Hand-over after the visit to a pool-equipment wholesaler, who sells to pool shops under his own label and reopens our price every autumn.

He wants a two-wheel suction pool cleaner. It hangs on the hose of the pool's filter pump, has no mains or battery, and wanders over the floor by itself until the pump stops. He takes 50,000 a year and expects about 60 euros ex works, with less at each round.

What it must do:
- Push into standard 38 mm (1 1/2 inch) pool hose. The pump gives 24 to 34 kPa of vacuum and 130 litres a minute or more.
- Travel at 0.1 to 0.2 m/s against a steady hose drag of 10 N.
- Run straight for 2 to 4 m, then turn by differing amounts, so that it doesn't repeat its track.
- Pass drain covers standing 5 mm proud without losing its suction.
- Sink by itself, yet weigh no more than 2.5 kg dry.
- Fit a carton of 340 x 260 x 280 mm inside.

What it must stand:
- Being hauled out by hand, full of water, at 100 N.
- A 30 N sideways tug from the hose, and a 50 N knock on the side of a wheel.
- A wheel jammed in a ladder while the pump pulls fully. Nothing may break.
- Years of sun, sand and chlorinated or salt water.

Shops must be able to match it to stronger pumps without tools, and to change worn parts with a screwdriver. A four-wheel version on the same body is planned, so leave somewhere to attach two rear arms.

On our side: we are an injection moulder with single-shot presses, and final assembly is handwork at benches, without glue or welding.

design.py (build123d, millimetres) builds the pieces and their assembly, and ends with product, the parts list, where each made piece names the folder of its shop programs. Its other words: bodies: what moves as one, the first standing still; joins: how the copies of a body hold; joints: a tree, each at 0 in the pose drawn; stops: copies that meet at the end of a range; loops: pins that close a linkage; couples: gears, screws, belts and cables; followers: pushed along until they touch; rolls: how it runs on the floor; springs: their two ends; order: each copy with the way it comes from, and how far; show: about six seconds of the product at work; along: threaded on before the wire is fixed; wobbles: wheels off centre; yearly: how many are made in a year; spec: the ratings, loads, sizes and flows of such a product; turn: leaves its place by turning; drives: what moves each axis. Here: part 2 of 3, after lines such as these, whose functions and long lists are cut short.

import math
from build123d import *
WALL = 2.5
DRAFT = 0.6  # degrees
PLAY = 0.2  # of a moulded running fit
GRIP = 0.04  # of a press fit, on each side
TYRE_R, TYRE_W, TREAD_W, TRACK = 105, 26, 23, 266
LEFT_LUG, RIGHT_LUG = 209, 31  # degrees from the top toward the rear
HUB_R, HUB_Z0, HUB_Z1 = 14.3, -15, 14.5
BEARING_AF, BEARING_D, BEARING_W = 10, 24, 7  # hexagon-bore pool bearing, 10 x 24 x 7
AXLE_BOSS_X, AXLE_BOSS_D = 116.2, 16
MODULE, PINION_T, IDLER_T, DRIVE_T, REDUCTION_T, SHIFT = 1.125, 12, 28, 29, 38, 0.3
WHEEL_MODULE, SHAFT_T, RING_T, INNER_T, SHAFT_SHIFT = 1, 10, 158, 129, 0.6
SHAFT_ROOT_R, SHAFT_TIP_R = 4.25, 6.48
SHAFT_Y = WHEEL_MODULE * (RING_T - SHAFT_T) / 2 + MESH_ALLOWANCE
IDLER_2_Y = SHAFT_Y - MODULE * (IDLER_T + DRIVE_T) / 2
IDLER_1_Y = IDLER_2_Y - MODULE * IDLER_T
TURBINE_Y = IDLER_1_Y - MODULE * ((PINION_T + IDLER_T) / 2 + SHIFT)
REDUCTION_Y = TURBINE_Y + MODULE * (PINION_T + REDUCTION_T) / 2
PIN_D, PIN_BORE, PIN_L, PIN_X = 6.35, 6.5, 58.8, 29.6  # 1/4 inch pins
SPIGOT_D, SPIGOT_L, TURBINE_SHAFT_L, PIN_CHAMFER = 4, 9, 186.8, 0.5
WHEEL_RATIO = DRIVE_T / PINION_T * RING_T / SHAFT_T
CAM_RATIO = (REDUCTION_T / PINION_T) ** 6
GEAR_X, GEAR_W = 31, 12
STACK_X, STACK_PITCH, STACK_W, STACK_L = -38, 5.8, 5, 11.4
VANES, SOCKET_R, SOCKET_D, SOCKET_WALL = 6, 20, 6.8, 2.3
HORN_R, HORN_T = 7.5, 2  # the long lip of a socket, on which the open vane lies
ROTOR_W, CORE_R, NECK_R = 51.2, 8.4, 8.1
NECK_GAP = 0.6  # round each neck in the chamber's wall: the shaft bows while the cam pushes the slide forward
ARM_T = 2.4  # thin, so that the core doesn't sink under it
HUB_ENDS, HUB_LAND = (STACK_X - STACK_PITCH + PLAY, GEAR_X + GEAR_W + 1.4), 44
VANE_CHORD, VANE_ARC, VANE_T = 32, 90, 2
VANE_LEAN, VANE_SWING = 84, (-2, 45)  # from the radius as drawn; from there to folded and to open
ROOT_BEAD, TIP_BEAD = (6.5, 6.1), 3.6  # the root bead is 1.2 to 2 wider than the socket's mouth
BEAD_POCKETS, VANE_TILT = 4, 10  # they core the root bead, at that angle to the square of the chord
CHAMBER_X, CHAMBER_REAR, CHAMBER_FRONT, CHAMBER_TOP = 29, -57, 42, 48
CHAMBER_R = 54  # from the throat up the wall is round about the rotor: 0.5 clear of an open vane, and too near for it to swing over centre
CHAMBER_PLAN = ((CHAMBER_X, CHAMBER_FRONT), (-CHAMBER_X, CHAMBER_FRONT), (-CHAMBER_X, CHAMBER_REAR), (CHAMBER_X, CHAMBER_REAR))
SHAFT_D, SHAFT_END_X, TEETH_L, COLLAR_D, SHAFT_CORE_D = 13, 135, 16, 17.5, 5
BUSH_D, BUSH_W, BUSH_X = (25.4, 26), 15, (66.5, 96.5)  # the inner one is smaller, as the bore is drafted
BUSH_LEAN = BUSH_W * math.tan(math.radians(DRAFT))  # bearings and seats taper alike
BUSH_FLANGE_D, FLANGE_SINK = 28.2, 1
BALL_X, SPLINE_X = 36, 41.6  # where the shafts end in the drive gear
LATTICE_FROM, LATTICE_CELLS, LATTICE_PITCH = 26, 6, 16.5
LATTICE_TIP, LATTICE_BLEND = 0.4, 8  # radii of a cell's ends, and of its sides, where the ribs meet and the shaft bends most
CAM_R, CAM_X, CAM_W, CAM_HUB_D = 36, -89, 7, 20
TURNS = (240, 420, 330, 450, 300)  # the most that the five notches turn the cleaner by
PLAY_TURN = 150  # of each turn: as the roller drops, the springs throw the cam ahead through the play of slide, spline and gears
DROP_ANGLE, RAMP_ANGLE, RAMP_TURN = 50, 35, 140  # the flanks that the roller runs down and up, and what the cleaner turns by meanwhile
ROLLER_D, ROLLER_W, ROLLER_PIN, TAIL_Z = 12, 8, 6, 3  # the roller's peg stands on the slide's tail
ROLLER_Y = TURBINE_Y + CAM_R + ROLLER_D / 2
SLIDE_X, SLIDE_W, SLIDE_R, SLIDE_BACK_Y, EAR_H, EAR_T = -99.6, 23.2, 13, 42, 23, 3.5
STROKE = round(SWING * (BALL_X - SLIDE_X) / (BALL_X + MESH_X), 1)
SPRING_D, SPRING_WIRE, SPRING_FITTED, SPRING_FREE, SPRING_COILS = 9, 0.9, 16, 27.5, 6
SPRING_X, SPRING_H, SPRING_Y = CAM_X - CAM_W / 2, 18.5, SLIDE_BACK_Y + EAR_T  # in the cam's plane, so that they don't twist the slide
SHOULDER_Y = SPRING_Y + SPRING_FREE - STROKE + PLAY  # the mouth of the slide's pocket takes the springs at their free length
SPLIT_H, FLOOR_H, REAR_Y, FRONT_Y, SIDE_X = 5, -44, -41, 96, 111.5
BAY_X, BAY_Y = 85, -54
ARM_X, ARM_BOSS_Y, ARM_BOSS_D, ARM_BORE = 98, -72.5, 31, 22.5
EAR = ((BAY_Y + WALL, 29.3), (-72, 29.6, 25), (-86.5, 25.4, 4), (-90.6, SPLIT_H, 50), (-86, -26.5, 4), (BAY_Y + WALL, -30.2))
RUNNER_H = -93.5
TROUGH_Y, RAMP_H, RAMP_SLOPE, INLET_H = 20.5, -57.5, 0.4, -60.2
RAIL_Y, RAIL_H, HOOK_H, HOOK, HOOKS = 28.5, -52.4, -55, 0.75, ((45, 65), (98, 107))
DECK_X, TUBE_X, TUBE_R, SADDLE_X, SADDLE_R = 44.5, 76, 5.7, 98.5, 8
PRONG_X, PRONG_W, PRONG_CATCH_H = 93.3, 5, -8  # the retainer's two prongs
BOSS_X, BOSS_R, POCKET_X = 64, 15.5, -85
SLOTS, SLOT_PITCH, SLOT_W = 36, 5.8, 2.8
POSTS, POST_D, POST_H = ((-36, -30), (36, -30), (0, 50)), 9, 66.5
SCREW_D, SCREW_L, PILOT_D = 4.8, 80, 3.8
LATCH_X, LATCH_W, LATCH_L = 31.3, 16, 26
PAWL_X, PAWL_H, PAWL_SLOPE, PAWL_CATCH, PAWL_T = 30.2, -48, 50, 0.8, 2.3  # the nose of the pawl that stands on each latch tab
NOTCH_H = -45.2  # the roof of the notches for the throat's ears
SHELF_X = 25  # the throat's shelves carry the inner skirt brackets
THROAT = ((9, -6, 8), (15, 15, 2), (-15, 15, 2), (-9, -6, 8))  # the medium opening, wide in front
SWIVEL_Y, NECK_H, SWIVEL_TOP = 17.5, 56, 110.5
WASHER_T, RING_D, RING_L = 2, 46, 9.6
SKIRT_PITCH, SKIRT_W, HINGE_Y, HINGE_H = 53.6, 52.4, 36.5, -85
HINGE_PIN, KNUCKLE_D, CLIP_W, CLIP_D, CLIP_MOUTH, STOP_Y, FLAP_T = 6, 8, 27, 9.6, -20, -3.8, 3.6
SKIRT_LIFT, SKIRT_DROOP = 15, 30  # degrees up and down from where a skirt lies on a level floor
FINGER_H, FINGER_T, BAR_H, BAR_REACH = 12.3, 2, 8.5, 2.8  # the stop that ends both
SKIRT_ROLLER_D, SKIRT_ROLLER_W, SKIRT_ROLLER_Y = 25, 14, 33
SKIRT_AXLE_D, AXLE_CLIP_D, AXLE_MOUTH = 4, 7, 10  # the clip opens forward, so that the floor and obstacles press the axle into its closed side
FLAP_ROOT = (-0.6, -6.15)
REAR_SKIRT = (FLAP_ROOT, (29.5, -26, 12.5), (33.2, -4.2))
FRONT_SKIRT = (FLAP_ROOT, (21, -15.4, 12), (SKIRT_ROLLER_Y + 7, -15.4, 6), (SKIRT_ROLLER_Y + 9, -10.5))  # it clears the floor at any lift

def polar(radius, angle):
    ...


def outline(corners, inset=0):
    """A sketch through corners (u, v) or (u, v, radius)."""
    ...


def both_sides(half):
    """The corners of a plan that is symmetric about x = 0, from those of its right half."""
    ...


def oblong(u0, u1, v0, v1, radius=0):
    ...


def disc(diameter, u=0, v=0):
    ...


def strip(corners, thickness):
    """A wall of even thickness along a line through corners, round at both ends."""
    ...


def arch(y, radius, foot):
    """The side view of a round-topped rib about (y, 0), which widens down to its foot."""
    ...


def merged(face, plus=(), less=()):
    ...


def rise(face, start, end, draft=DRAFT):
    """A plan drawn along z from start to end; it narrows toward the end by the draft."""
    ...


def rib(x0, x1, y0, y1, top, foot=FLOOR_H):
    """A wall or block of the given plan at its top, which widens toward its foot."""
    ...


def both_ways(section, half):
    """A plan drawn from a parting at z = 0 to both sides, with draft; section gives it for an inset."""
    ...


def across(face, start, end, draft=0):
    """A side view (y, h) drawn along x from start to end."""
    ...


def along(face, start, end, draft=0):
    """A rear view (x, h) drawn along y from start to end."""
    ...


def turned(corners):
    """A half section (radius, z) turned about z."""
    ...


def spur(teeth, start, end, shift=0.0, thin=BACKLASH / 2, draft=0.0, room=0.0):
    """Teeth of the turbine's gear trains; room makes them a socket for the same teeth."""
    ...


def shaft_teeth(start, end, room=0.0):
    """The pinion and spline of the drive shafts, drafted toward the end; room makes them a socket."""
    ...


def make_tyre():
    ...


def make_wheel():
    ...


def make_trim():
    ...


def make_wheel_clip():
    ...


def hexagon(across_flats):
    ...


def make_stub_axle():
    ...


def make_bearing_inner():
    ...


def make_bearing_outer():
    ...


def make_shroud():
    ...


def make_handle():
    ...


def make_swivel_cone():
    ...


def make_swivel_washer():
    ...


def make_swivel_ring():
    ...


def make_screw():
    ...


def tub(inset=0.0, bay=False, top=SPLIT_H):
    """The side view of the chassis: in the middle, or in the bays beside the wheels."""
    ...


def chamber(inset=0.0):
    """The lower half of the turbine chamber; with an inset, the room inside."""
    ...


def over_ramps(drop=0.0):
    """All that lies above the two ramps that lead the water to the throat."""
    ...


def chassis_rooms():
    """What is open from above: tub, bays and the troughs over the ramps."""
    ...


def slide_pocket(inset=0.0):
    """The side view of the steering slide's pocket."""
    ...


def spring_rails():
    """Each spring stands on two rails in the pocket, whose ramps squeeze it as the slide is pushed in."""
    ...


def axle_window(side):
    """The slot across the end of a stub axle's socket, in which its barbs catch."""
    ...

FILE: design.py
def side_cores(side):
    """What the side slide of the tool forms: the pockets, seats and bores that open toward a wheel."""
    reach = lambda face, x, draft=0.52: across(face, side * (SIDE_X + 2), side * x, draft)
    around = lambda face, wall, x: reach(face, x).cut(across(wall, side * (x - 1), side * (SIDE_X + 3), 0.52))
    under = lambda y: (tub(WALL) & oblong(y, 100, -50, -1.5)).face()
    cores = [around(oblong(-17.9, 17.9, -96, -TUBE_R), disc(AXLE_BOSS_D + 1.4), DECK_X - 2 if side > 0 else SADDLE_X + WALL - 0.3) & over_ramps(),
             across(hexagon(BEARING_AF), side * (AXLE_BOSS_X + 1), side * (SADDLE_X + WALL + 0.1)).cut(axle_window(side)),
             across(hexagon(BEARING_AF + 1), side * AXLE_BOSS_X, side * (AXLE_BOSS_X - 1), 35)]
    if side > 0:
        on_x = lambda y, steps: turned([(0, steps[0][1]), *steps, (0, steps[-1][1])]).rotate(Axis.Y, 90).translate((0, y, 0))
        inner, outer, sunk = *(d / 2 for d in BUSH_D), SIDE_X - FLANGE_SINK - PLAY
        cores += [around((under(SHAFT_Y - BOSS_R + WALL) - oblong(0, SHAFT_Y, -12.5, 0)).face(), disc(2 * BOSS_R + 0.4, SHAFT_Y), BOSS_X + WALL),
                  on_x(SHAFT_Y, [(SHAFT_D / 2 + 1, BOSS_X - 2), (SHAFT_D / 2 + 1, BUSH_X[0]), (inner - BUSH_LEAN, BUSH_X[0]), (inner, BUSH_X[0] + BUSH_W), (outer - BUSH_LEAN, BUSH_X[1]),
                                 (outer - BUSH_LEAN * (SIDE_X - sunk + 0.4) / BUSH_W, sunk - 0.4), (outer + 0.4, sunk), (BUSH_FLANGE_D / 2 + 0.15, sunk), (BUSH_FLANGE_D / 2 + 0.3, SIDE_X + 2)])]
        # a pin's bore is parallel where it carries the gear, and drafted from there
        cores += [on_x(y, [(PIN_BORE / 2, DECK_X - 2), (PIN_BORE / 2, DECK_X + 14), (PIN_BORE / 2 + 0.55, AXLE_BOSS_X + 1)]) for y in (TURBINE_Y, IDLER_1_Y, IDLER_2_Y)]
    else:
        deep, room, r, back = WALL - POCKET_X, SHAFT_D / 2 + 1.2, PIN_BORE / 2 + 0.25, ROLLER_Y - ROLLER_D / 2 - 0.5
        # a notch in the wall lets in the reduction pin, and the roller with the slide on its stop
        notch = outline([(REDUCTION_Y - r, -r, r - 0.1), (back - STROKE + 0.6, -r, 1), (back + 1, -7.4), (back + 1, 7.4), (REDUCTION_Y - r, 7.4)])
        cores += [around(under(SLIDE_BACK_Y - STROKE), slide_pocket(-WALL), deep), reach(slide_pocket(), deep).cut(*spring_rails()),
                  reach(oblong(back, SLIDE_BACK_Y, -7.6, 7.6), deep), reach(oblong(SHAFT_Y - STROKE - room, SHAFT_Y + room, -room, room, room - 0.1), -POCKET_X - 2),
                  reach(oblong(SPRING_Y + 3, SPRING_Y + 11, EAR_H - 1, EAR_H + 5), SIDE_X - 5).fuse(rise(disc(7.8, 5 - SIDE_X, SPRING_Y + 7), EAR_H + 5, EAR_H - 1, 0)),  # the round notch in the pocket's top
                  reach(disc(SPIGOT_D + 0.1, TURBINE_Y), SADDLE_X - 2, 0), reach(notch, SADDLE_X - 2), reach(disc(PIN_BORE, REDUCTION_Y), CHAMBER_X + 3, 0)]
    return cores


def ear_core(side):
    """The hollow of a rear ear and the bore of its boss."""
    tube = across(disc(ARM_BOSS_D + 0.5, ARM_BOSS_Y), side * BAY_X, side * (SIDE_X + 1.5), 0.52)
    pocket = across(outline(EAR, WALL - 0.2), side * (SIDE_X + 2), side * (BAY_X + WALL + 0.2), 0.52)
    return tube, pocket, [across(disc(ARM_BOSS_D - 4.4, ARM_BOSS_Y), side * (SIDE_X + 2), side * (BAY_X + WALL + 0.2), 0.52), across(disc(ARM_BORE, ARM_BOSS_Y), side * (SIDE_X + 2), side * (BAY_X - 1))]


def pawl():
    """It stands on the tip of the right latch tab, so that a thumb on the tab swings its nose as far out as up: along its sloping top, and clear of the throat's ear. Both hold about 35 N."""
    root, top = RAMP_H - 3, Vector(PAWL_X, PAWL_H) + polar(2.3, PAWL_SLOPE)
    side = outline([(LATCH_X, root), (PAWL_X, PAWL_H), (top.X, top.Y), (PAWL_X + PAWL_T, top.Y), (LATCH_X + PAWL_T, root)])
    return along(side, -LATCH_W, LATCH_W) & rise(oblong(0, 40, -LATCH_W / 2, LATCH_W / 2), root, NOTCH_H)


def under_cores():
    """What is cored from below: the inlet, the room under the chamber's arc, the third pin's rib, and the throat's notches."""
    x = CHAMBER_X - WALL - 0.1
    notch = along(outline(both_sides([(LATCH_X, INLET_H - 3), (LATCH_X, RAMP_H - 3), (PAWL_X, PAWL_H), (PAWL_X - 0.1, NOTCH_H)])), -LATCH_W, LATCH_W)
    reliefs = [rise(oblong(-x, x, y0, y1), FLOOR_H - 0.5, 0).cut(chamber()) for y0, y1 in ((TROUGH_Y, RAIL_Y), (RAIL_Y + WALL, CHAMBER_FRONT - WALL), (-RAIL_Y, -TROUGH_Y), (-46, -RAIL_Y - WALL))]
    return [*reliefs, rise(oblong(-x, x, WALL - TROUGH_Y, TROUGH_Y - WALL), INLET_H - 1, -30).cut(chamber(WALL)),
            rise(oblong(DECK_X + WALL, SIDE_X - 3.2, IDLER_2_Y - 3.6, IDLER_2_Y + 3.6), FLOOR_H - 1, -TUBE_R),
            notch & rise(oblong(-40, 40, -LATCH_W / 2 - 1.3, LATCH_W / 2 + 1.3), INLET_H - 4, NOTCH_H + 1), rise(oblong(-SHELF_X - 0.4, SHELF_X + 0.4, -22, 22), INLET_H - 1, RAIL_H)]


def hook_windows():
    """Windows in the floor through which the tool forms the rails' hooks."""
    return [rise(oblong(*sorted((side * max(x0, SKIRT_PITCH + PLAY), side * x1)), *sorted((end * (RAIL_Y - 2.2), end * (RAIL_Y + 0.3)))), FLOOR_H + 3, RAIL_H - 0.1)
            for side in (-1, 1) for end in (-1, 1) for x0, x1 in HOOKS]


def runner_gap():
    return rise(oblong(2.1 - SIDE_X, SIDE_X - 2.1, -120, 120), RUNNER_H - 1, -28, 0.52)


def make_chassis():
    pins = (TURBINE_Y, IDLER_1_Y, IDLER_2_Y)
    with BuildPart() as chassis:
        # tub, the turbine's bulge and the keel that holds both ramps
        add(across(tub(), -SIDE_X, SIDE_X))
        add(chamber())
        add(over_ramps(RAMP_H - INLET_H) & rise(oblong(-SIDE_X, SIDE_X, -TROUGH_Y - 0.1, TROUGH_Y + 0.1), FLOOR_H + 1, -95))
        # bays, and the ears whose bosses take the arms of the four-wheel version
        between = [rib(-BAY_X, BAY_X, -100, 0, SPLIT_H, foot) for foot in (-50, 35)]
        plate = outline([(REAR_Y - 0.5, 0), (REAR_Y - 0.5, SPLIT_H), (-48.9, 29.3), (BAY_Y, 29.3), (BAY_Y, 0)])
        half = [(-53, -20), (-53, -31.4), (-73, -34, 1.5), (-56, -51, 35), (-52, -84, 10), (-37, RUNNER_H, 25)]
        runner = outline([*half, *((-y, *rest) for y, *rest in half[:2:-1]), (68, -38), (60, -20)])
        for side in (-1, 1):
            add([across(face, side * (BAY_X - 1), side * x).cut(*between) for face, x in ((tub(bay=True), SIDE_X), (outline(EAR), ARM_X), (plate, BAY_X + WALL))])
            add(across(runner, side * (SIDE_X - 2.7), side * SIDE_X).cut(runner_gap()))
        add(chassis_rooms(), mode=Mode.SUBTRACT)
        for side in (-1, 1):
            tube, pocket, bores = ear_core(side)
            add(pocket, mode=Mode.SUBTRACT)
            add(tube.cut(*between))
            add(bores, mode=Mode.SUBTRACT)
        # grille; under the boss and the slide's pocket its slots are blind
        places = [SLOT_PITCH * (k - (SLOTS - 1) / 2) for k in range(SLOTS)]
        slots = [rise(oblong(x - SLOT_W / 2 - 0.2, x + SLOT_W / 2 + 0.2, 64, FRONT_Y + 1), FLOOR_H, -7) for x in places]
        skin = across(tub(WALL / 2), -120, 120)
        add([slot if POCKET_X + 3 < x < BOSS_X - 3 else slot.cut(skin) for x, slot in zip(places, slots)], mode=Mode.SUBTRACT)
        add([rise(oblong(x0, x1, 44.5, 52, 1.5), FLOOR_H - 1, FLOOR_H + 4, 0) for x0, x1 in ((-72, -8), (8, 23))], mode=Mode.SUBTRACT)
        # walls inside: chamber, gear room, cross wall, the reduction pin's two bearers, and the screw posts with their ties
        walls = [rib(-CHAMBER_X, CHAMBER_X, REAR_Y + 1.5, CHAMBER_FRONT, SPLIT_H), rib(POCKET_X - 1, -CHAMBER_X + 1, 40.6, CHAMBER_FRONT + 0.6, SPLIT_H - 1),
                 rib(POCKET_X - 1, CHAMBER_X - 0.2, 54, 56, -2), rib(26.8, 28.7, 41, 55, -3), rib(-0.7, 0.7, 41, 54.4, -20), rib(-3.5, 3.5, 51, 55, -2.4),
                 rib(POCKET_X - 0.3, POCKET_X - WALL + 0.2, ROLLER_Y - 4.5, 40, 7.5), *(rise(disc(2 * SCREW_D + 1, x, y), FLOOR_H, SPLIT_H, 0.52) for x, y in POSTS),
                 *(rib(x - 0.6, x + 0.6, REAR_Y + 1, y, 0) for x, y in POSTS[:2]), *(rib(math.copysign(CHAMBER_X - 1, x), x, y - 1.3, y + 1.3, SPLIT_H - 0.5) for x, y in POSTS[:2])]
        # right: a deck with two pin tubes, the third tube on its own rib, and the drive shaft's boss
        right = lambda x: rib(x, 120, -60, 110, 30)
        walls += [rib(DECK_X + 0.3, SIDE_X - 1, -TROUGH_Y + 0.1, TROUGH_Y - 0.1, -3), *(across(arch(y, TUBE_R, -4 if y < 30 else FLOOR_H), 40, SIDE_X - 1) & right(DECK_X + 0.5) for y in pins),
                  across(arch(0, SADDLE_R, -4), SADDLE_X, SIDE_X - 1), across(merged(arch(SHAFT_Y, BOSS_R, FLOOR_H), [oblong(SHAFT_Y, FRONT_Y, FLOOR_H, 1)]), 60, SIDE_X - 1) & right(BOSS_X + 0.4)]
        # left: the axle's saddle, and the box of the slide's pocket
        left = lambda x: rib(-120, x, -60, 110, 30)
        back, shoulder, top = SLIDE_BACK_Y - STROKE - WALL, SHOULDER_Y + WALL - 0.2, EAR_H + 0.7 + WALL
        box = merged(outline([(back - 0.7, FLOOR_H), (shoulder + 0.7, FLOOR_H), (shoulder, top, 2), (back, top, 2)]), [arch(SHAFT_Y + 0.3, SLIDE_R + 2.9, FLOOR_H), oblong(60, SHAFT_Y + 0.3, -20, SLIDE_R + 2.9), oblong(SHAFT_Y, FRONT_Y, FLOOR_H, 1)])
        saddle = merged(arch(0, SADDLE_R, -4), [arch(TURBINE_Y, 4.8, -4), arch(REDUCTION_Y, TUBE_R, FLOOR_H)])
        walls += [rib(1 - SIDE_X, -SADDLE_X, -TROUGH_Y + 0.1, TROUGH_Y - 0.1, -3), across(saddle, 1 - SIDE_X, -SADDLE_X), across(box, 1 - SIDE_X, -80) & left(POCKET_X - 0.4)]
        add([wall & across(tub(1, top=40), -120, 120) for wall in walls])
        add([rib(x - 1, x + 1, REDUCTION_Y - 5.4, 41, 5.6, -78) & over_ramps(1).cut(along(oblong(-90, 0, -90, FLOOR_H + 1), TROUGH_Y - 1.5, 50)).fuse(along(oblong(-90, 0, FLOOR_H + 1, 20), 29, 50))
             for x in (STACK_X + 1.5, STACK_X - 4 * STACK_PITCH - STACK_L - 1.6)])
        # the parts of these that stand above the side walls
        add([across(face, SIDE_X - 2, SIDE_X) for face in (arch(SHAFT_Y, BOSS_R, 0), arch(0, SADDLE_R, 0), *(arch(y, TUBE_R, 0) for y in pins))])
        add([across(face & oblong(-30, 92, 0, 30), 2 - SIDE_X, -SIDE_X) for face in (saddle, box)])
        add([across(disc(AXLE_BOSS_D), side * (SIDE_X - 1), side * AXLE_BOSS_X, DRAFT) for side in (-1, 1)])
        # turbine chamber, its lip, and the slots for the hub's necks
        add(rise(outline(CHAMBER_PLAN, WALL / 2 + 0.05), SPLIT_H, SPLIT_H + 1.5, 0))
        add(chamber(WALL), mode=Mode.SUBTRACT)
        add(across(arch(-TURBINE_Y, NECK_R + NECK_GAP, -10).rotate(Axis.Z, 180), -CHAMBER_X - 1, CHAMBER_X + 1), mode=Mode.SUBTRACT)
        # the pin tubes run out in open channels for the retainer, beside a gutter that keeps the deck even
        add([rise(oblong(TUBE_X, SADDLE_X - 0.2, y - PIN_BORE / 2 - 0.5, y + PIN_BORE / 2 + 0.5), 7, 0, 0) for y in pins], mode=Mode.SUBTRACT)
        add(rise(oblong(TUBE_X, SADDLE_X - 0.2, -20, 50), 3.2, 7, 0), mode=Mode.SUBTRACT)
        add(across(arch(0, 4.7, -7).rotate(Axis.Z, 180), DECK_X + WALL, SADDLE_X - 0.2), mode=Mode.SUBTRACT)
        add(rise(oblong(PRONG_X - PRONG_W / 2 - PLAY, PRONG_X + PRONG_W / 2 + PLAY, -PRONG_W / 2 - PLAY, PRONG_W / 2 + PLAY), 0, -SADDLE_R - 1), mode=Mode.SUBTRACT)
        # rails for the skirt brackets, with a fin at each end of a tab; the tabs hook under the outer brackets
        rail = [rib(-SIDE_X + 1.5, SIDE_X - 1.5, RAIL_Y + 0.1, RAIL_Y + WALL - 0.1, RAIL_H, FLOOR_H + 1), rib(-11, 11, RAIL_Y + 0.12, RAIL_Y + WALL - 0.12, HOOK_H, RAIL_H)]
        tab = outline([(RAIL_Y + 0.1, RAIL_H + 0.1), (RAIL_Y + 0.1, RAIL_H - 0.1), (RAIL_Y - HOOK, RAIL_H - 0.1), (RAIL_Y - HOOK, RAIL_H - 0.7), (RAIL_Y + 0.4, HOOK_H), (RAIL_Y + WALL - 0.15, HOOK_H), (RAIL_Y + WALL - 0.1, RAIL_H + 0.1)])
        fin = outline([(RAIL_Y + 1, FLOOR_H + 1), (RAIL_Y + 1, RAIL_H + 0.5), (RAIL_Y + WALL, RAIL_H + 0.5), (RAIL_Y + WALL + 1.8, FLOOR_H + 1)])
        rail += [across(tab, side * (max(x0, SKIRT_PITCH + PLAY) + 0.2), side * (x1 - 0.2)) for side in (-1, 1) for x0, x1 in HOOKS]
        rail += [rib(side * (HOOKS[0][0] + 0.2), side * (SKIRT_PITCH + 0.1), RAIL_Y + 0.12, RAIL_Y + WALL - 0.12, HOOK_H, RAIL_H) for side in (-1, 1)]
        rail += [across(fin, side * x - 0.6, side * x + 0.6) for side in (-1, 1) for x in (10.4, 45.8, 64.2, 98.8)]
        rail = rail[0].fuse(*rail[1:])
        add([rail, rail.rotate(Axis.Z, 180)])
        add([rib(side * (2 * SKIRT_PITCH + 0.15), side * (SIDE_X - 1.5), end * 23.5, end * 25.3, RAIL_H, FLOOR_H + 1) for side in (-1, 1) for end in (-1, 1)])
        add(hook_windows(), mode=Mode.SUBTRACT)
        # inlet, and the two latch tabs that are slit out of the ramps, ribbed for the thumb
        add(under_cores(), mode=Mode.SUBTRACT)
        slit = lambda side, end: rise(oblong(*sorted((side * (LATCH_X - 1), side * (LATCH_X + LATCH_L))), *sorted((end * LATCH_W / 2, end * (LATCH_W / 2 + 1.2)))), -80, RAMP_H + 0.5, 0)
        add([slit(side, end) for side in (-1, 1) for end in (-1, 1)], mode=Mode.SUBTRACT)
        add([pawl().rotate(Axis.Z, turn) for turn in (0, 180)])
        grips = [(side * x, RAMP_H - (x - CHAMBER_X) * RAMP_SLOPE - 2.7) for side in (-1, 1) for x in range(34, 44, 3)]
        add([along(outline([(x - 1.2, h + 1), (x, h - 0.7, 0.3), (x + 1.2, h + 1)]), -6, 6) for x, h in grips])
        add([axle_window(side) for side in (-1, 1)], mode=Mode.SUBTRACT)
        add(side_cores(-1) + side_cores(1), mode=Mode.SUBTRACT)
        # pilot holes; each is stepped, which leads the screw in and keeps the core pin short
        add([turned([(0, FLOOR_H + WALL), (PILOT_D / 2 - 0.4, FLOOR_H + WALL), (PILOT_D / 2, SPLIT_H - 3.5), (SCREW_D / 2 + 0.1, SPLIT_H - 2.5), (SCREW_D / 2 + 0.2, SPLIT_H), (0, SPLIT_H)]).translate((x, y, 0)) for x, y in POSTS], mode=Mode.SUBTRACT)
    return chassis.part


def make_throat():
    x, y, top, foot = CHAMBER_X - WALL - 0.3, TROUGH_Y - WALL - PLAY, FLOOR_H + WALL, INLET_H + 0.2
    under, tip = PAWL_H + 0.1, PAWL_X + PAWL_CATCH
    with BuildPart() as throat:
        add(rise(oblong(-x, x, -y, y, 1), foot, top))
        # ears that rest on the pawls, with the wall under them drafted the other way, and shelves that shut the inner brackets into the rails
        add([rise(oblong(x - 0.35, x + 1, -LATCH_W / 2, LATCH_W / 2), foot, under).rotate(Axis.Z, turn) for turn in (0, 180)], mode=Mode.SUBTRACT)
        ear = outline([(x - 1, NOTCH_H - PLAY), (PAWL_X - 0.3, NOTCH_H - PLAY), (tip, NOTCH_H - 1.2), (tip, under + PAWL_CATCH * math.tan(math.radians(PAWL_SLOPE))), (PAWL_X, under), (x - 1, under)])
        shelf = outline([(y - 1, RAIL_H - 0.15), (RAIL_Y - 3.8, RAIL_H - 0.15), (RAIL_Y - 3.8, RAIL_H - 2.4), (y - 1, RAIL_H - 2.4)])
        add([part.rotate(Axis.Z, turn) for part in (along(ear, -LATCH_W / 2, LATCH_W / 2), across(shelf, -SHELF_X, SHELF_X)) for turn in (0, 180)])
        # hollow round the nozzle, which narrows upward by its draft
        add(rise(oblong(2 - x, x - 2, 2 - y, y - 2), foot, top - 2).cut(rise(outline(THROAT, -2.2), top, foot)), mode=Mode.SUBTRACT)
        add(rise(outline(THROAT, -0.2), foot, top), mode=Mode.SUBTRACT)
    return throat.part


# ---------------------------------------------------------------- turbine, gears and shafts; their axis is z

def bore(start, end, diameter=PIN_BORE, land=15):
    """A running bore with a lead-in at each end; what exceeds the land is drafted."""
    r, lead = diameter / 2, max(0.4, (end - start - land) / 2)
    return turned([(0, start), (r + 0.4, start), (r, start + lead), (r, end - lead), (r + 0.4, end), (0, end)])


def groove(inner, outer, face, floor):
    """A ring-shaped pocket in a face, drafted on both walls."""
    lean = abs(face - floor) * math.tan(math.radians(1))
    return turned([(inner, face), (outer, face), (outer - lean, floor, 0.5), (inner + lean, floor, 0.5)])


def on_blade(reach, side, swing):
    """The point of a vane's back (side 1) or hollow face (-1) that lies so far from its pivot, which is on x, at that swing."""
    bend = VANE_CHORD / 2 / math.sin(math.radians(VANE_ARC / 2))
    face = bend + side * (VANE_T / 2 + 0.02)
    off = math.degrees(math.asin((face ** 2 - bend ** 2 - reach ** 2) / (2 * bend * reach)))
    return Vector(SOCKET_R, 0) + polar(reach, VANE_ARC / 2 - VANE_LEAN + swing + off)


def arm_blend(x, radius, blend):
    """The arc that leads from an arm's flank into the core or the socket, a circle of that radius at x."""
    centre, reach = Vector(x, 0), math.sqrt((radius + blend) ** 2 - (ARM_T / 2 + blend) ** 2)
    middle = Vector(abs(x - reach), ARM_T / 2 + blend)
    start, end = Vector(middle.X, ARM_T / 2), centre + (middle - centre).normalized() * radius
    return [start, middle + ((start + end) / 2 - middle).normalized() * blend, end]


def rotor_section():
    """The hub's star: six arms, each ending in a socket whose short lip stops the folded vane, and whose long one backs the open vane."""
    centre, inner, outer = Vector(SOCKET_R, 0), SOCKET_D / 2, SOCKET_D / 2 + SOCKET_WALL
    lip = [on_blade(reach, -1, VANE_SWING[0]) for reach in (inner, outer)]
    horn = [on_blade(reach, 1, VANE_SWING[1]) for reach in (inner, (inner + HORN_R) / 2, HORN_R)]
    crest, shoulder = horn[2] + polar(HORN_T, 80), centre + polar(outer, 65)
    root, throat, cheek = arm_blend(0, CORE_R, 0.5), arm_blend(SOCKET_R, outer, 4), centre + polar(outer, 105)
    flank = [root[::-1], (root[0], throat[0]), throat]
    other = lambda point: Vector(point.X, -point.Y)
    runs = [*([other(point) for point in run] for run in flank), (other(throat[2]), other(cheek), lip[1]), lip[::-1], (lip[0], centre - Vector(inner, 0), horn[0]), horn, (horn[2], crest), (crest, shoulder),
            (shoulder, cheek, throat[2]), *(run[::-1] for run in flank[::-1]), (root[2], polar(CORE_R, 180 / VANES), other(root[2]).rotate(Axis.Z, 360 / VANES))]
    runs = [[point.rotate(Axis.Z, 360 * k / VANES) for point in run] for k in range(VANES) for run in runs]
    return Face(Wire([Edge.make_line(*run) if len(run) == 2 else Edge.make_three_point_arc(*run) for run in runs]))


def rotor():
    """The turbine hub without its bore."""
    body, neck = ROTOR_W / 2, GEAR_X - 1.3
    with BuildPart() as hub:
        add([rise(rotor_section(), 0, side * body, 0.52) for side in (-1, 1)])
        # a round neck fills the hole in each wall of the chamber; beyond it, the right pinion drives and the left one steers
        add([rise(disc(2 * NECK_R + 0.1), side * body, side * neck) for side in (-1, 1)])
        add([spur(PINION_T, math.copysign(neck, end), end, SHIFT, 0, 0.52) for end in HUB_ENDS])
    return hub.part


def make_turbine_hub():
    with BuildPart() as hub:
        add(rotor())
        add(bore(*HUB_ENDS, land=HUB_LAND), mode=Mode.SUBTRACT)
    return hub.part


def vane_line():
    """The middle line of a vane: its root bead is at the origin, its tip on x."""
    return [Vector(0, 0), Vector(VANE_CHORD / 2, VANE_CHORD / 2 * math.tan(math.radians(VANE_ARC / 4))), Vector(VANE_CHORD, 0)]


def make_vane():
    with BuildPart() as vane:
        with BuildSketch():
            with BuildLine():
                ThreePointArc(*vane_line())
            trace(line_width=VANE_T)
            Ellipse(ROOT_BEAD[1] / 2, ROOT_BEAD[0] / 2, rotation=VANE_ARC / 2)
            with Locations((VANE_CHORD, 0)):
                Circle(TIP_BEAD / 2)
        extrude(amount=ROTOR_W / 2 - PLAY, both=True)
        pitch = (ROTOR_W - 2) / BEAD_POCKETS
        pocket = along(oblong(-1, 1, 0.8 - pitch / 2, pitch / 2 - 0.8, 0.6), -ROOT_BEAD[0] / 2 - 0.2, 0.2, 1).rotate(Axis.Z, VANE_TILT)
        add([pocket.translate((0, 0, pitch * (k - (BEAD_POCKETS - 1) / 2))) for k in range(BEAD_POCKETS)], mode=Mode.SUBTRACT)
    return vane.part


def make_idler():
    root = MODULE * (IDLER_T / 2 - 1.25)
    with BuildPart() as idler:
        add([spur(IDLER_T, GEAR_W / 2, end) for end in (0, GEAR_W)])
        add([groove(5.6, root - 2.2, face, floor) for face, floor in ((0, 4.7), (GEAR_W, GEAR_W - 4.7))], mode=Mode.SUBTRACT)
        add(rise(disc(10.6), 0, -1.4))
        add(rise(disc(10.6), GEAR_W, GEAR_W + 1.4))
        add(bore(-1.4, GEAR_W + 1.4), mode=Mode.SUBTRACT)
    return idler.part


def make_reduction_gear():
    root = MODULE * (REDUCTION_T / 2 - 1.25 - SHIFT)
    with BuildPart() as gear:
        add(spur(REDUCTION_T, 0, STACK_W, -SHIFT))
        add(groove(5.6, root - 2.2, 0, STACK_W - 2.4), mode=Mode.SUBTRACT)
        add(spur(PINION_T, STACK_W, STACK_L, SHIFT))
        add(bore(0, STACK_L), mode=Mode.SUBTRACT)
    return gear.part


def make_drive_gear():
    root, end, joint, hub = MODULE * (DRIVE_T / 2 - 1.25), BOSS_X - 0.3 - GEAR_X, SPLINE_X - 0.3 - GEAR_X, SHAFT_D + 5
    with BuildPart() as gear:
        add([spur(DRIVE_T, GEAR_W / 2, z) for z in (0, GEAR_W)])
        add([groove(hub / 2, root - 2.2, face, floor) for face, floor in ((0, 4.7), (GEAR_W, GEAR_W - 4.7))], mode=Mode.SUBTRACT)
        add(rise(disc(hub), GEAR_W, end))
        # splined from both ends: close for the right shaft, with room for the left one to swing
        add([shaft_teeth(0, joint, PLAY + 0.05), shaft_teeth(joint + TEETH_L, joint, 0.06)], mode=Mode.SUBTRACT)
        add(turned([(0, joint + TEETH_L), (SHAFT_D / 2 + 0.1, joint + TEETH_L), (SHAFT_D / 2 + 0.2, end - 0.4), (SHAFT_D / 2 + 0.6, end), (0, end)]), mode=Mode.SUBTRACT)
    return gear.part


def shaft_core(face, floor):
    """The core pin's hole in a shaft's end, with a chamfer."""
    r, lead = SHAFT_CORE_D / 2, math.copysign(0.3, floor - face)
    return turned([(0, face), (r + 0.3, face), (r, face + lead), (r - abs(floor - face) * math.tan(math.radians(0.52)), floor), (0, floor)])


def make_right_shaft():
    inner, outer, end = TEETH_L, SHAFT_END_X - SPLINE_X - TEETH_L, SHAFT_END_X - SPLINE_X
    with BuildPart() as shaft:
        add(rise(disc(SHAFT_D), inner, outer, 0))
        add([shaft_teeth(inner, 0), shaft_teeth(outer, end)])
        # the teeth are chamfered, to find their way into the spline and the ring gear
        add(turned([(0, 0), (SHAFT_TIP_R - 0.7, 0), (COLLAR_D / 2, 3), (COLLAR_D / 2, end - 3), (SHAFT_TIP_R - 0.7, end), (0, end)]), mode=Mode.INTERSECT)
        # two collars locate it between the bearings
        for x in (BUSH_X[0] + BUSH_W + PLAY, BUSH_X[1] - PLAY - WALL):
            add(rise(disc(COLLAR_D), x - SPLINE_X, x - SPLINE_X + WALL, 0))
        add([shaft_core(0, end / 2 - 1.5), shaft_core(end, end / 2 + 1.5)], mode=Mode.SUBTRACT)
    return shaft.part


def make_left_shaft():
    crown, outer, end, collar = BALL_X - GEAR_X + PLAY, BALL_X + SHAFT_END_X - TEETH_L, BALL_X + SHAFT_END_X, BALL_X - SLIDE_X - 5 - PLAY
    r = SHAFT_D / 2
    with BuildPart() as shaft:
        add(rise(disc(SHAFT_D), crown, outer, 0))
        # the inner teeth are rounded off, so that they swing in the drive gear as a ball does
        add(shaft_teeth(crown, -5) & turned([(0, -5), (r - 1.5, -5), (r + 0.2, -2, 4), (r + 0.2, crown), (0, crown)]))
        add(shaft_teeth(outer, end))
        add(rise(disc(COLLAR_D), collar - WALL, collar, 0))
        # lattice: diamonds and half diamonds, cored from both sides down to a web
        half, cells = LATTICE_PITCH / 2, []
        for k in range(LATTICE_CELLS):
            z = LATTICE_FROM + half + k * LATTICE_PITCH
            cells.append([(0, z - half + 1.8, LATTICE_TIP), (r - 2.8, z, LATTICE_BLEND), (0, z + half - 1.8, LATTICE_TIP), (2.8 - r, z, LATTICE_BLEND)])
            cells += [[(side * 0.9, z + half, LATTICE_BLEND), (side * (r - 1.8), z + 1.8, LATTICE_TIP), (side * (r - 1.8), z + 2 * half - 1.8, LATTICE_TIP)] for side in (-1, 1) if k < LATTICE_CELLS - 1]
        add([along(outline(cell), side * (r + 0.5), side * 1.2, 1) for cell in cells for side in (-1, 1)], mode=Mode.SUBTRACT)
        add([shaft_core(-5, LATTICE_FROM - 1), shaft_core(end, LATTICE_FROM + LATTICE_CELLS * LATTICE_PITCH + 1)], mode=Mode.SUBTRACT)
    return shaft.part


def shaft_bearing(diameter):
    r = diameter / 2
    with BuildPart() as bearing:
        add(turned([(0, 0), (r - 0.7, 0), (r + GRIP - BUSH_LEAN, 0.6), (r + GRIP, BUSH_W - 0.4), (r - 0.4, BUSH_W), (0, BUSH_W)]))
        add(bore(0, BUSH_W, SHAFT_D + PLAY), mode=Mode.SUBTRACT)
        # cored from its hidden face, between six ribs
        spokes = [rib(0, 12, -0.6, 0.6, 0, BUSH_W).rotate(Axis.Z, 60 * k) for k in range(6)]
        add(groove(SHAFT_D / 2 + 2.1, r - 2, 0, BUSH_W - WALL).cut(*spokes), mode=Mode.SUBTRACT)
    return bearing.part


def make_inner_shaft_bearing():
    return shaft_bearing(BUSH_D[0])


def make_outer_shaft_bearing():
    with BuildPart() as bearing:
        add(shaft_bearing(BUSH_D[1]))
        # the shroud's side wall shuts this flange into its counterbore
        add(turned([(SHAFT_D / 2 + 1, BUSH_W - FLANGE_SINK), (BUSH_FLANGE_D / 2, BUSH_W - FLANGE_SINK), (BUSH_FLANGE_D / 2, BUSH_W + 0.3), (BUSH_FLANGE_D / 2 - 0.4, BUSH_W + 0.7), (SHAFT_D / 2 + 1, BUSH_W + 0.7)]))
    return bearing.part

def cam_outline(inset=0.0):
    """Five equal lands for the straight runs, and five notches as long as their turns ask. In all but the shortest the slide lies on its stop, clear of the floor."""
    per_turn = TRACK / (1 + RING_T / INNER_T) / TYRE_R / (CAM_RATIO / WHEEL_RATIO)  # cam degrees for a degree of the cleaner
    dwells = [per_turn * (turn - RAMP_TURN - PLAY_TURN) for turn in TURNS]
    between, notches = (360 - sum(dwells)) / len(TURNS), []
    for k, dwell in enumerate(dwells):
        corners = []
        for side, angle in ((-1, DROP_ANGLE), (1, RAMP_ANGLE)):
            touch = polar(CAM_R + ROLLER_D / 2 - STROKE, dwell / 2) - polar(ROLLER_D / 2, dwell / 2 - angle)
            deeper = (ROLLER_D / 2 - polar(ROLLER_D / 2, angle).X + 0.7) / polar(1, angle).Y
            floor, mouth = (touch + polar(reach, dwell / 2 + 90 - angle) for reach in (-deeper, 12))
            corners += [(floor.X, side * floor.Y, 1.5), (mouth.X, side * mouth.Y)][::side]
        notch = outline(corners, -inset)
        notches.append(notch.rotate(Axis.Z, between * (k + 0.5) + sum(dwells[:k]) + dwell / 2))
    face = merged(disc(2 * (CAM_R - inset)), less=notches)
    return face.fillet_2d(2, [v for v in face.vertices() if Vector(v).length > CAM_R - inset - 0.01 and abs(v.Y) > 1])


def make_cam():
    """z = 0 is the end of the hub, which takes the last reduction gear's pinion as a spline."""
    start = STACK_X - 5 * STACK_PITCH - STACK_W - PLAY
    web, end, socket = start - CAM_X, start + SADDLE_X - 0.4, STACK_L - STACK_W
    with BuildPart() as cam:
        add(Solid.make_loft([cam_outline(lean).outer_wire().translate((0, 0, z)) for lean, z in ((0, web), (0.08, web + CAM_W))], ruled=True))
        add(Solid.make_loft([cam_outline(WALL + lean).outer_wire().translate((0, 0, z)) for lean, z in ((0.08, web + WALL), (0, web + CAM_W))], ruled=True), mode=Mode.SUBTRACT)
        add(rise(disc(CAM_HUB_D + 0.6), web, 0))
        add(rise(disc(11.4), web + WALL, end))
        add(groove(5.5, 7.9, web + WALL, socket + WALL), mode=Mode.SUBTRACT)
        add(spur(PINION_T, 0, socket, SHIFT, room=0.08), mode=Mode.SUBTRACT)
        add(bore(socket, end), mode=Mode.SUBTRACT)
    return cam.part


def make_slide():
    """z is the left shaft's axis, toward the cleaner's middle; x points forward."""
    back, half, tail = SLIDE_BACK_Y - SHAFT_Y, SLIDE_W / 2, ROLLER_Y - SHAFT_Y
    side = [(back, EAR_H, 0.8), (back + EAR_T, EAR_H, 0.8), (back + EAR_T, SLIDE_R, 0.6), (SLIDE_R, SLIDE_R, SLIDE_R - 1)]
    with BuildPart() as slide:
        for way in (-1, 1):
            add(rise(outline([*side, *((u, -v, r) for u, v, r in reversed(side))]), TAIL_Z, way * half, 0.52))
            add(rise(outline([(back + WALL, SLIDE_R - 2.2, 1), (SLIDE_R - 2.2, SLIDE_R - 2.2, SLIDE_R - 3.2), (SLIDE_R - 2.2, 2.2 - SLIDE_R, SLIDE_R - 3.2), (back + WALL, 2.2 - SLIDE_R, 1)]), way * half, way * 1.5), mode=Mode.SUBTRACT)
        # the shaft's bearing is short, so that the shaft can swing in it; its play lies in front, where the ring gear's thrust doesn't take it up
        add([rise(disc(SHAFT_D + 5), 0, way * 5) for way in (-1, 1)])
        add(bore(-5, 5, SHAFT_D + PLAY, land=6).translate((PLAY / 2 - 0.01, 0, 0)), mode=Mode.SUBTRACT)
        # tail, stiffened by two ribs, with the roller's hollow peg, which stands back by its play likewise
        brace = outline([(back + 1, 0.5), (back + 1, 1 - half), (tail, -7), (tail - 1.5, -3), (tail - 1.5, 0.5)])
        add([along(brace, way * 2, way * 5) & rib(-50, 0, way * 3.5 - 0.9, way * 3.5 + 0.9, -half, 0.5) for way in (-1, 1)])
        add(rise(outline([(back + 1, -7), (back + 1, 7), (tail - 3.6, 5, 4), (tail - 3.6, -5, 4)]), 0, TAIL_Z, 0))
        add(turned([(0, TAIL_Z), (ROLLER_PIN / 2, TAIL_Z), (ROLLER_PIN / 2 - 0.08, half - 0.9), (ROLLER_PIN / 2 - 0.5, half - 0.4), (0, half - 0.4)]).translate((tail - PLAY / 2 + 0.01, 0, 0)))
        add(rise(disc(2.6, tail - PLAY / 2), 0, half - WALL), mode=Mode.SUBTRACT)
        # a long peg keeps each spring straight while it rides up its rails
        r, length = SPRING_D / 2 - SPRING_WIRE - 0.4, SPRING_FITTED - 1
        peg = rise(outline([(-0.2, -r), (length - 3, -r), (length, 1.2 - r), (length, r - 1.2), (length - 3, r), (-0.2, r)]), -1.4, 1.4, 0)
        add([peg.translate((back + EAR_T, way * SPRING_H, SPRING_X - SLIDE_X)) for way in (-1, 1)])
    return slide.part


def make_cam_roller():
    r, lead = ROLLER_D / 2, 0.6
    with BuildPart() as roller:
        add(turned([(0, 0), (r - lead, 0), (r, lead), (r, ROLLER_W - lead), (r - lead, ROLLER_W), (0, ROLLER_W)]))
        add(bore(0, ROLLER_W, ROLLER_PIN + PLAY), mode=Mode.SUBTRACT)
    return roller.part


def make_spring():
    with BuildPart() as spring:
        with BuildSketch():
            Circle(SPRING_D / 2)
            Circle(SPRING_D / 2 - SPRING_WIRE, mode=Mode.SUBTRACT)
        extrude(amount=SPRING_FITTED)
    return spring.part


def make_turbine_shaft():
    """z = 0 is the shoulder that stops it against the left wall."""
    with BuildPart() as shaft:
        with BuildSketch(Plane.XZ):
            Polygon((0, -SPIGOT_L), (SPIGOT_D / 2 - PIN_CHAMFER, -SPIGOT_L), (SPIGOT_D / 2, PIN_CHAMFER - SPIGOT_L), (SPIGOT_D / 2, 0), (PIN_D / 2 - PIN_CHAMFER, 0), (PIN_D / 2, PIN_CHAMFER),
                    (PIN_D / 2, TURBINE_SHAFT_L - PIN_CHAMFER), (PIN_D / 2 - PIN_CHAMFER, TURBINE_SHAFT_L), (0, TURBINE_SHAFT_L), align=None)
        revolve(axis=Axis.Z)
    return shaft.part


def make_gear_pin():
    with BuildPart() as pin:
        Cylinder(PIN_D / 2, PIN_L, align=(Align.CENTER, Align.CENTER, Align.MIN))
        chamfer(pin.edges().filter_by(GeomType.CIRCLE), PIN_CHAMFER)
    return pin.part


def prong_windows():
    """Windows in the retainer through which the tool forms the barbs of its prongs."""
    x, half = PRONG_X - PIN_X - PIN_L - PLAY, PRONG_W / 2
    return [rise(oblong(x - half - 0.3, x + half + 0.3, *sorted((end * (half - 0.15), end * (half + 1.9)))), 6, PRONG_CATCH_H) for end in (-1, 1)]


def make_retainer():
    """It lies in the three channels, behind the ends of the pins; x = 0 is the face that the pins meet."""
    face = PIN_X + PIN_L + PLAY
    length, half = SADDLE_X - 0.5 - face, PIN_BORE / 2
    with BuildPart() as retainer:
        add(rise(oblong(-4, length, TURBINE_Y - 7, IDLER_2_Y + 7, 1.5), 3.2, 5.6, 0))
        add(rise(oblong(0, 5, TURBINE_Y - 11, TURBINE_Y), 3.2, 5.6, 0))  # the square tab points to the rear
        for y in (TURBINE_Y, IDLER_1_Y, IDLER_2_Y):
            add(across(outline([(y - half, 3.3), (y - half + 0.1, 0.3), (y - 2.1, -2.2), (y + 2.1, -2.2), (y + half - 0.1, 0.3), (y + half, 3.3)]), 0, length))
            add(rise(oblong(2, length - 2, y - 1.4, y + 1.4, 0.5), 5.6, -0.6), mode=Mode.SUBTRACT)
        # two barbed prongs go through the deck; pinched from the pocket under it, they let go
        x, out, tip = PRONG_X - face, PRONG_W / 2, PRONG_CATCH_H - 2.6
        prong = outline([(0.8, 3.3), (out + 0.6, 3.3), (out + 0.6, PRONG_CATCH_H - 0.6), (out - 0.4, tip), (1.3, tip)])
        prong = across(prong, -out - 1, out + 1) & rise(oblong(-out, out, -5, 5), 3.4, tip - 1)
        add([prong.rotate(Axis.Z, turn).translate((x, 0, 0)) for turn in (0, 180)])
        add(prong_windows(), mode=Mode.SUBTRACT)
    return retainer.part


# ---------------------------------------------------------------- skirts; drawn as for the front row, about their hinge

def make_skirt_bracket():
    """Its head slides in the chassis's rail; its foot is the pin that a skirt clips on."""
    out, inner, top, half, back = RAIL_Y - 0.1, TROUGH_Y + PLAY, FLOOR_H - 0.1, SKIRT_W / 2, HINGE_Y + STOP_Y
    side = [(inner, top - 0.1), (out, top), (out, RAIL_H + 0.1), (out - 0.9, RAIL_H + 0.05), (out - 0.9, HOOK_H - 0.3), (out + 0.5, HOOK_H - 1), (30.4, -67.5, 14), (38.2, -72.4), (38.2, -74.2),
            (34.4, -74.4), (34.4, -78.3), (back, -78.4), (back, -72), (28.1, -68.9, 13), (25.2, HOOK_H), (25.2, RAIL_H + 0.05), (inner, RAIL_H + 0.15), (inner, RAIL_H + 2), (out - 2.3, RAIL_H + 2.1),
            (out - 2.3, top - 2.1), (inner, top - 2)]
    landing = Vector(STOP_Y - FINGER_T, BAR_H).rotate(Axis.Z, SKIRT_DROOP + SKIRT_LIFT)
    with BuildPart() as bracket:
        section = outline([(y - HINGE_Y, h - HINGE_H, *r) for y, h, *r in side])
        add(across(section, -half, half))
        # the heads are a little wider, and butt against each other
        add(across(section & oblong(-20, 0, RAIL_H + 1 - HINGE_H, 50), 0.05 - SKIRT_PITCH / 2, SKIRT_PITCH / 2 - 0.05))
        for way in (-1, 1):
            # leg and knuckle, cored from behind, with a gusset beside the clip
            x0, x1 = sorted((way * (CLIP_W / 2 + PLAY), way * half))
            add(across(merged(disc(KNUCKLE_D), [outline([(STOP_Y, 0), (-0.8, 0), (-0.8, 11), (STOP_Y, 11)])]), x0, x1))
            add(along(oblong(*sorted((way * (CLIP_W / 2 + BAR_REACH + 0.4), way * (half - 2))), -1.8, 1.8, 0.6), -KNUCKLE_D / 2, 1.6, 1), mode=Mode.SUBTRACT)
            # the ledge that the skirt's bar lands on at the end of its lift; it slopes underneath, so that the flap passes as it is clipped on
            ledge = outline([(-2, landing.Y + 0.07), (landing.X - 1, landing.Y), (landing.X - 1, 0.2), (-2, -3.4)])
            add(across(ledge, 0, way * half) & along(oblong(*sorted((way * (CLIP_W / 2 + PLAY + 0.05), way * (CLIP_W / 2 + BAR_REACH + 0.1))), -5, 5), -1, -10, DRAFT))
            add(across(outline([(-1, 3), (1.2, 3.6), (1.6, 11), (-1, 11)]), way * (CLIP_W / 2 + PLAY), way * (CLIP_W / 2 + 1.6)))
            # notch under the rail's tab
            add(along(oblong(*sorted((way * 14, way * 30)), HOOK_H - HINGE_H - 3.6, HOOK_H - HINGE_H), -4, out - 1.1 - HINGE_Y, 1), mode=Mode.SUBTRACT)
        add(across(disc(HINGE_PIN), -CLIP_W / 2 - 1, CLIP_W / 2 + 1))
        add(along(oblong(1 - CLIP_W / 2, CLIP_W / 2 - 1, -1, 1, 0.6), -HINGE_PIN / 2, 0.6, 1), mode=Mode.SUBTRACT)
    return bracket.part


def clip_section(inset, pin, diameter, webs, angle):
    """A ring with its webs, whose bore opens at that angle by a flared mouth that is narrower than the pin. A thumb's 60 to 70 N puts it on or takes it off."""
    lip = pin / 2 - 0.4
    mouth = outline([(0, -lip), (2.2, -lip), (6, -lip - 0.7), (6, lip + 0.7), (2.2, lip), (0, lip)], -inset).rotate(Axis.Z, angle)
    return merged(disc(diameter - 2 * inset), [outline(web, inset) for web in webs], [disc(pin + PLAY + 2 * inset), mouth])


def hinge_clip():
    """The clip that snaps on the bracket's pin. The bar on its finger meets the bracket's back at the end of the droop, and its ledges at the end of the lift."""
    back = STOP_Y - FINGER_T
    swung = lambda corners, angle: [(*tuple(Vector(u, v).rotate(Axis.Z, angle))[:2], *r) for u, v, *r in corners]
    finger = [*swung([(STOP_Y, -1), (STOP_Y, FINGER_H, 0.5), (back, FINGER_H, 0.5), (back - 0.2, -1, 3)], SKIRT_DROOP), FLAP_ROOT, (2, -7.4), (1.4, -3)]
    lip = swung([(2, 2.6), (5.6, 3.3, 0.4), (5.5, 4.6, 0.5), (2, 4)], CLIP_MOUTH)  # the mouth's upper edge flares out
    bar = both_ways(lambda inset: oblong(back - 0.15 + inset, STOP_Y - inset, BAR_H - 0.15 + inset, FINGER_H - inset), CLIP_W / 2 + BAR_REACH)
    return both_ways(lambda inset: clip_section(inset, HINGE_PIN, CLIP_D, [finger, lip], CLIP_MOUTH), CLIP_W / 2).fuse(bar.rotate(Axis.Z, SKIRT_DROOP))


def flap(line):
    """A skirt's flap with rounded ends, drawn along z."""
    body = both_ways(lambda inset: strip(line, FLAP_T - 2 * inset), SKIRT_W / 2)
    return body.fillet(1.2, [edge for end in (0, -1) for edge in body.faces().sort_by(Axis.Z)[end].edges()])


def make_rear_skirt():
    with BuildPart() as skirt:
        add(flap(REAR_SKIRT))
        add(hinge_clip())
    return skirt.part


def make_front_skirt():
    axle, tongue = (SKIRT_ROLLER_Y, SKIRT_ROLLER_D / 2 - TYRE_R - HINGE_H), SKIRT_W / 2 - SKIRT_ROLLER_W - 0.3
    web = [(-1.4, -2.6), (-1.4, -7.4), (1.4, -7.4), (1.4, -2.6)]
    with BuildPart() as skirt:
        add(flap(FRONT_SKIRT))
        add(hinge_clip())
        # cut back to a tongue between the roller's wheels, which curls round a second clip
        add([rise(disc(SKIRT_ROLLER_D + 1.6, *axle), way * SKIRT_W / 2, way * tongue) for way in (-1, 1)], mode=Mode.SUBTRACT)
        add(both_ways(lambda inset: clip_section(inset, SKIRT_AXLE_D, AXLE_CLIP_D, [web], AXLE_MOUTH), tongue).translate(axle))
    return skirt.part


def make_skirt_roller():
    """Two wheels on one axle, hollowed from their outer faces"""
    r, inner, outer = SKIRT_ROLLER_D / 2, SKIRT_W / 2 - SKIRT_ROLLER_W, SKIRT_W / 2
    half = [(0, inner + WALL), (r - 2.5, inner + WALL, 0.6), (r - 2.2, outer), (r, outer, 0.8), (r, inner + 0.25, 0.8), (SKIRT_AXLE_D / 2, inner)]
    with BuildPart() as roller:
        add(turned([*half, *((u, -z, *more) for u, z, *more in reversed(half))]))
    return roller.part


# ---------------------------------------------------------------- assembly

def at(x, y, h=0.0):
    return [x, y, TYRE_R + h]


def on_axis(x, y, angle=0.0, way=1, h=0.0):
    """The place of a piece whose z runs across the cleaner; its x stands at the angle from forward toward up."""
    return Plane(at(x, y, h), x_dir=(0, *tuple(polar(1, angle))[:2]), z_dir=(way, 0, 0)).location


def meshed(angle, teeth, mate, toward):
    """Where a tooth of the mate stands, which lies at the angle toward from a gear with a tooth at angle."""
    return toward + 180 + 180 / mate - (angle - toward) * teeth / mate


IDLER_2_AT = meshed(0, DRIVE_T, IDLER_T, 180)
IDLER_1_AT = meshed(IDLER_2_AT, IDLER_T, IDLER_T, 180)
TURBINE_AT = meshed(IDLER_1_AT, IDLER_T, PINION_T, 180) % (360 / PINION_T)
STACK_AT = [meshed(TURBINE_AT, PINION_T, REDUCTION_T, 0)]
for stage in range(1, 6):
    STACK_AT.append(meshed(STACK_AT[-1], PINION_T, REDUCTION_T, 180 * (stage % 2)))
STACK = [(STACK_X - stage * STACK_PITCH, TURBINE_Y if stage % 2 else REDUCTION_Y) for stage in range(6)]
CAM_AT = STACK_AT[-1] % (360 / PINION_T) - 360 / PINION_T  # a straight run begins
VANE_AT = [TURBINE_AT + 360 * k / VANES for k in range(VANES)]
VANE_ROOTS = [(TURBINE_Y + polar(SOCKET_R, angle).X, polar(SOCKET_R, angle).Y) for angle in VANE_AT]
SKIRT_X = [SKIRT_PITCH * (k - 1.5) for k in range(4)]
ROLLER_H = SKIRT_ROLLER_D / 2 - TYRE_R

if __name__ == "__main__":
    axle = Pos(0, 0, TYRE_R)
    wheels = [on_axis(side * TRACK / 2, 0, 0, side) for side in (-1, 1)]
    seats = [wheel * Pos(0, 0, z) for wheel in wheels for z in (HUB_Z0, HUB_Z1 - BEARING_W)]
    hinges = [Pos(at(x, end * HINGE_Y, HINGE_H)) * Rot(0, 0, 90 - 90 * end) for end in (1, -1) for x in SKIRT_X]
    tyre, wheel, trim, clip, stub_axle = make_tyre(), make_wheel(), make_trim(), make_wheel_clip(), make_stub_axle()
    inner_ring, outer_ring, screw, vane, idler, gear = make_bearing_inner(), make_bearing_outer(), make_screw(), make_vane(), make_idler(), make_reduction_gear()
    pin, spring, bracket = make_gear_pin(), make_spring(), make_skirt_bracket()
    front_skirt, rear_skirt, roller = make_front_skirt(), make_rear_skirt(), make_skirt_roller()
    assembly = Compound(children=[
        axle * make_chassis(),  # Chassis-1
        axle * make_shroud(),  # Shroud-1
        axle * make_handle(),  # Handle-1
        axle * make_throat(),  # Throat-1
        *[Pos(at(x, y, POST_H)) * screw for x, y in POSTS],  # Screw
        Pos(at(0, SWIVEL_Y)) * make_swivel_cone(),  # Swivel cone-1
        Pos(at(0, SWIVEL_Y, NECK_H)) * make_swivel_washer(),  # Swivel washer-1
        Pos(at(0, SWIVEL_Y, NECK_H + WASHER_T + PLAY)) * make_swivel_ring(),  # Swivel ring-1
        on_axis(0, TURBINE_Y, TURBINE_AT) * make_turbine_hub(),  # Turbine hub-1
        *[on_axis(0, y, angle - VANE_LEAN, h=h) * vane for (y, h), angle in zip(VANE_ROOTS, VANE_AT)],  # Vane
        on_axis(PIN_X + PIN_L - TURBINE_SHAFT_L, TURBINE_Y) * make_turbine_shaft(),  # Turbine shaft-1
        *[on_axis(side * PIN_X, y, 0, side) * pin for side, y in ((1, IDLER_1_Y), (1, IDLER_2_Y), (-1, REDUCTION_Y))],  # Gear pin
        Pos(at(PIN_X + PIN_L + PLAY, 0)) * make_retainer(),  # Shaft retainer-1
        *[on_axis(GEAR_X, y, angle) * idler for y, angle in ((IDLER_1_Y, IDLER_1_AT), (IDLER_2_Y, IDLER_2_AT))],  # Idler
        on_axis(GEAR_X, SHAFT_Y) * make_drive_gear(),  # Drive gear-1
        on_axis(SPLINE_X, SHAFT_Y) * make_right_shaft(),  # Right shaft-1
        on_axis(BUSH_X[0], SHAFT_Y) * make_inner_shaft_bearing(),  # Inner shaft bearing-1
        on_axis(BUSH_X[1], SHAFT_Y) * make_outer_shaft_bearing(),  # Outer shaft bearing-1
        on_axis(BALL_X, SHAFT_Y, 0, -1) * make_left_shaft(),  # Left shaft-1
        *[on_axis(x, y, angle, -1) * gear for (x, y), angle in zip(STACK, STACK_AT)],  # Reduction gear
        on_axis(STACK[-1][0] - STACK_W - PLAY, TURBINE_Y, CAM_AT, -1) * make_cam(),  # Cam-1
        on_axis(SLIDE_X, SHAFT_Y) * make_slide(),  # Slide-1
        on_axis(SLIDE_X + TAIL_Z + PLAY, ROLLER_Y) * make_cam_roller(),  # Cam roller-1
        *[Pos(at(SPRING_X, SPRING_Y, way * SPRING_H)) * Rot(-90, 0, 0) * spring for way in (1, -1)],  # Spring
        *[place * stub_axle for place in wheels],  # Stub axle
        *[place * inner_ring for place in seats],  # Bearing inner ring
        *[place * outer_ring for place in seats],  # Bearing outer ring
        *[place * wheel for place in wheels],  # Wheel
        *[on_axis(side * TRACK / 2, 0, 90 + lug, side) * tyre for side, lug in ((-1, LEFT_LUG), (1, RIGHT_LUG))],  # Tyre
        *[place * trim for place in wheels],  # Trim
        *[place * clip for place in wheels],  # Wheel clip
        *[place * bracket for place in hinges],  # Skirt bracket
        *[place * Plane.YZ.location * front_skirt for place in hinges[:4]],  # Front skirt
        *[place * Plane.YZ.location * rear_skirt for place in hinges[4:]],  # Rear skirt
        *[on_axis(x, HINGE_Y + SKIRT_ROLLER_Y, h=ROLLER_H) * roller for x in SKIRT_X],  # Skirt roller
    ])


def moulded(name, material, finish):
    return {name: {"folder": name.lower().replace(" ", "_"), "material": material, "finish": finish}}


def hinge(name, on, place, axis=(1, 0, 0), **more):
    return {"name": name, "type": "hinge", "on": on, "moves": name, "at": place, "axis": list(axis), **more}


def put(copies, way, travel, **more):
    return {"put": [copies] if isinstance(copies, str) else copies, "from": list(way), "travel": travel, **more}


def lowered(copy, beside, **more):
    """A gear is lowered beside its mate, and then pushed into mesh."""
    return {"put": [copy], "path": [list(beside), [0, 0, 65]], **more}


def threaded(copy, stage):
    """A steering gear is held in its place while its pin or shaft, which stands drawn back to just short of it, is pushed on through it: one gear at a time."""
    x = STACK[stage][0]
    if stage % 2:
        return lowered(copy, (0, -2.4, 0), aside={"Turbine shaft-1": [x + PLAY - (PIN_X + PIN_L - TURBINE_SHAFT_L - SPIGOT_L), 0, 0]})
    return lowered(copy, (0, 2.4, 0), aside={"Gear pin-3": [x - STACK_L - PLAY + PIN_X, 0, 0]})


def torque(kilopascals):
    """What a drop in pressure gives at the turbine, in N m: it acts on the open vane, less the folded one."""
    return round(kilopascals * ROTOR_W * ((CHAMBER_R - WALL) ** 2 - (FLOOR_H + WALL) ** 2) / 2e6, 2)


# The share of the suction that acts across the vanes is an estimate: at a stall, water still passes their edges, and throat and hose take the rest.
# There is no clutch: the tyres slip first, and the teeth bear a jammed wheel.
WHEEL_RPM, RUNNING_KPA, STALLED_KPA = 14, 6, 22
FILLED = "PBT-GF30"  # it keeps its size and strength under water
ACETAL, WHITE, CREAM, BLACK = "acetal (POM)", "white plastic", "#efe4c4 plastic", "#1c1c1e plastic"
SUN_ACETAL = "acetal (POM), UV-stabilised"  # for what stands in daylight
UP, DOWN, RIGHT, LEFT = (0, 0, 1), (0, 0, -1), (1, 0, 0), (-1, 0, 0)
WHEEL_BEARING = {"bought": "ball bearing 10 hex x 24 x 7, acetal rings, stainless balls", "material": ACETAL, "finish": WHITE}
SIDES = (("left wheel", 1, LEFT), ("right wheel", 2, RIGHT))
SKIRTS = [(f"{row} skirt {k + 1}", f"{row.title()} skirt-{k + 1}", f"Skirt bracket-{k + 1 + 2 * (1 - end)}", x, end) for row, end in (("front", 1), ("rear", -1)) for k, x in enumerate(SKIRT_X)]
STAGES = [*(f"reduction {k}" for k in range(1, 6)), "cam"]

product = {
    "name": "Two-wheel suction pool cleaner",
    "yearly": 50000,
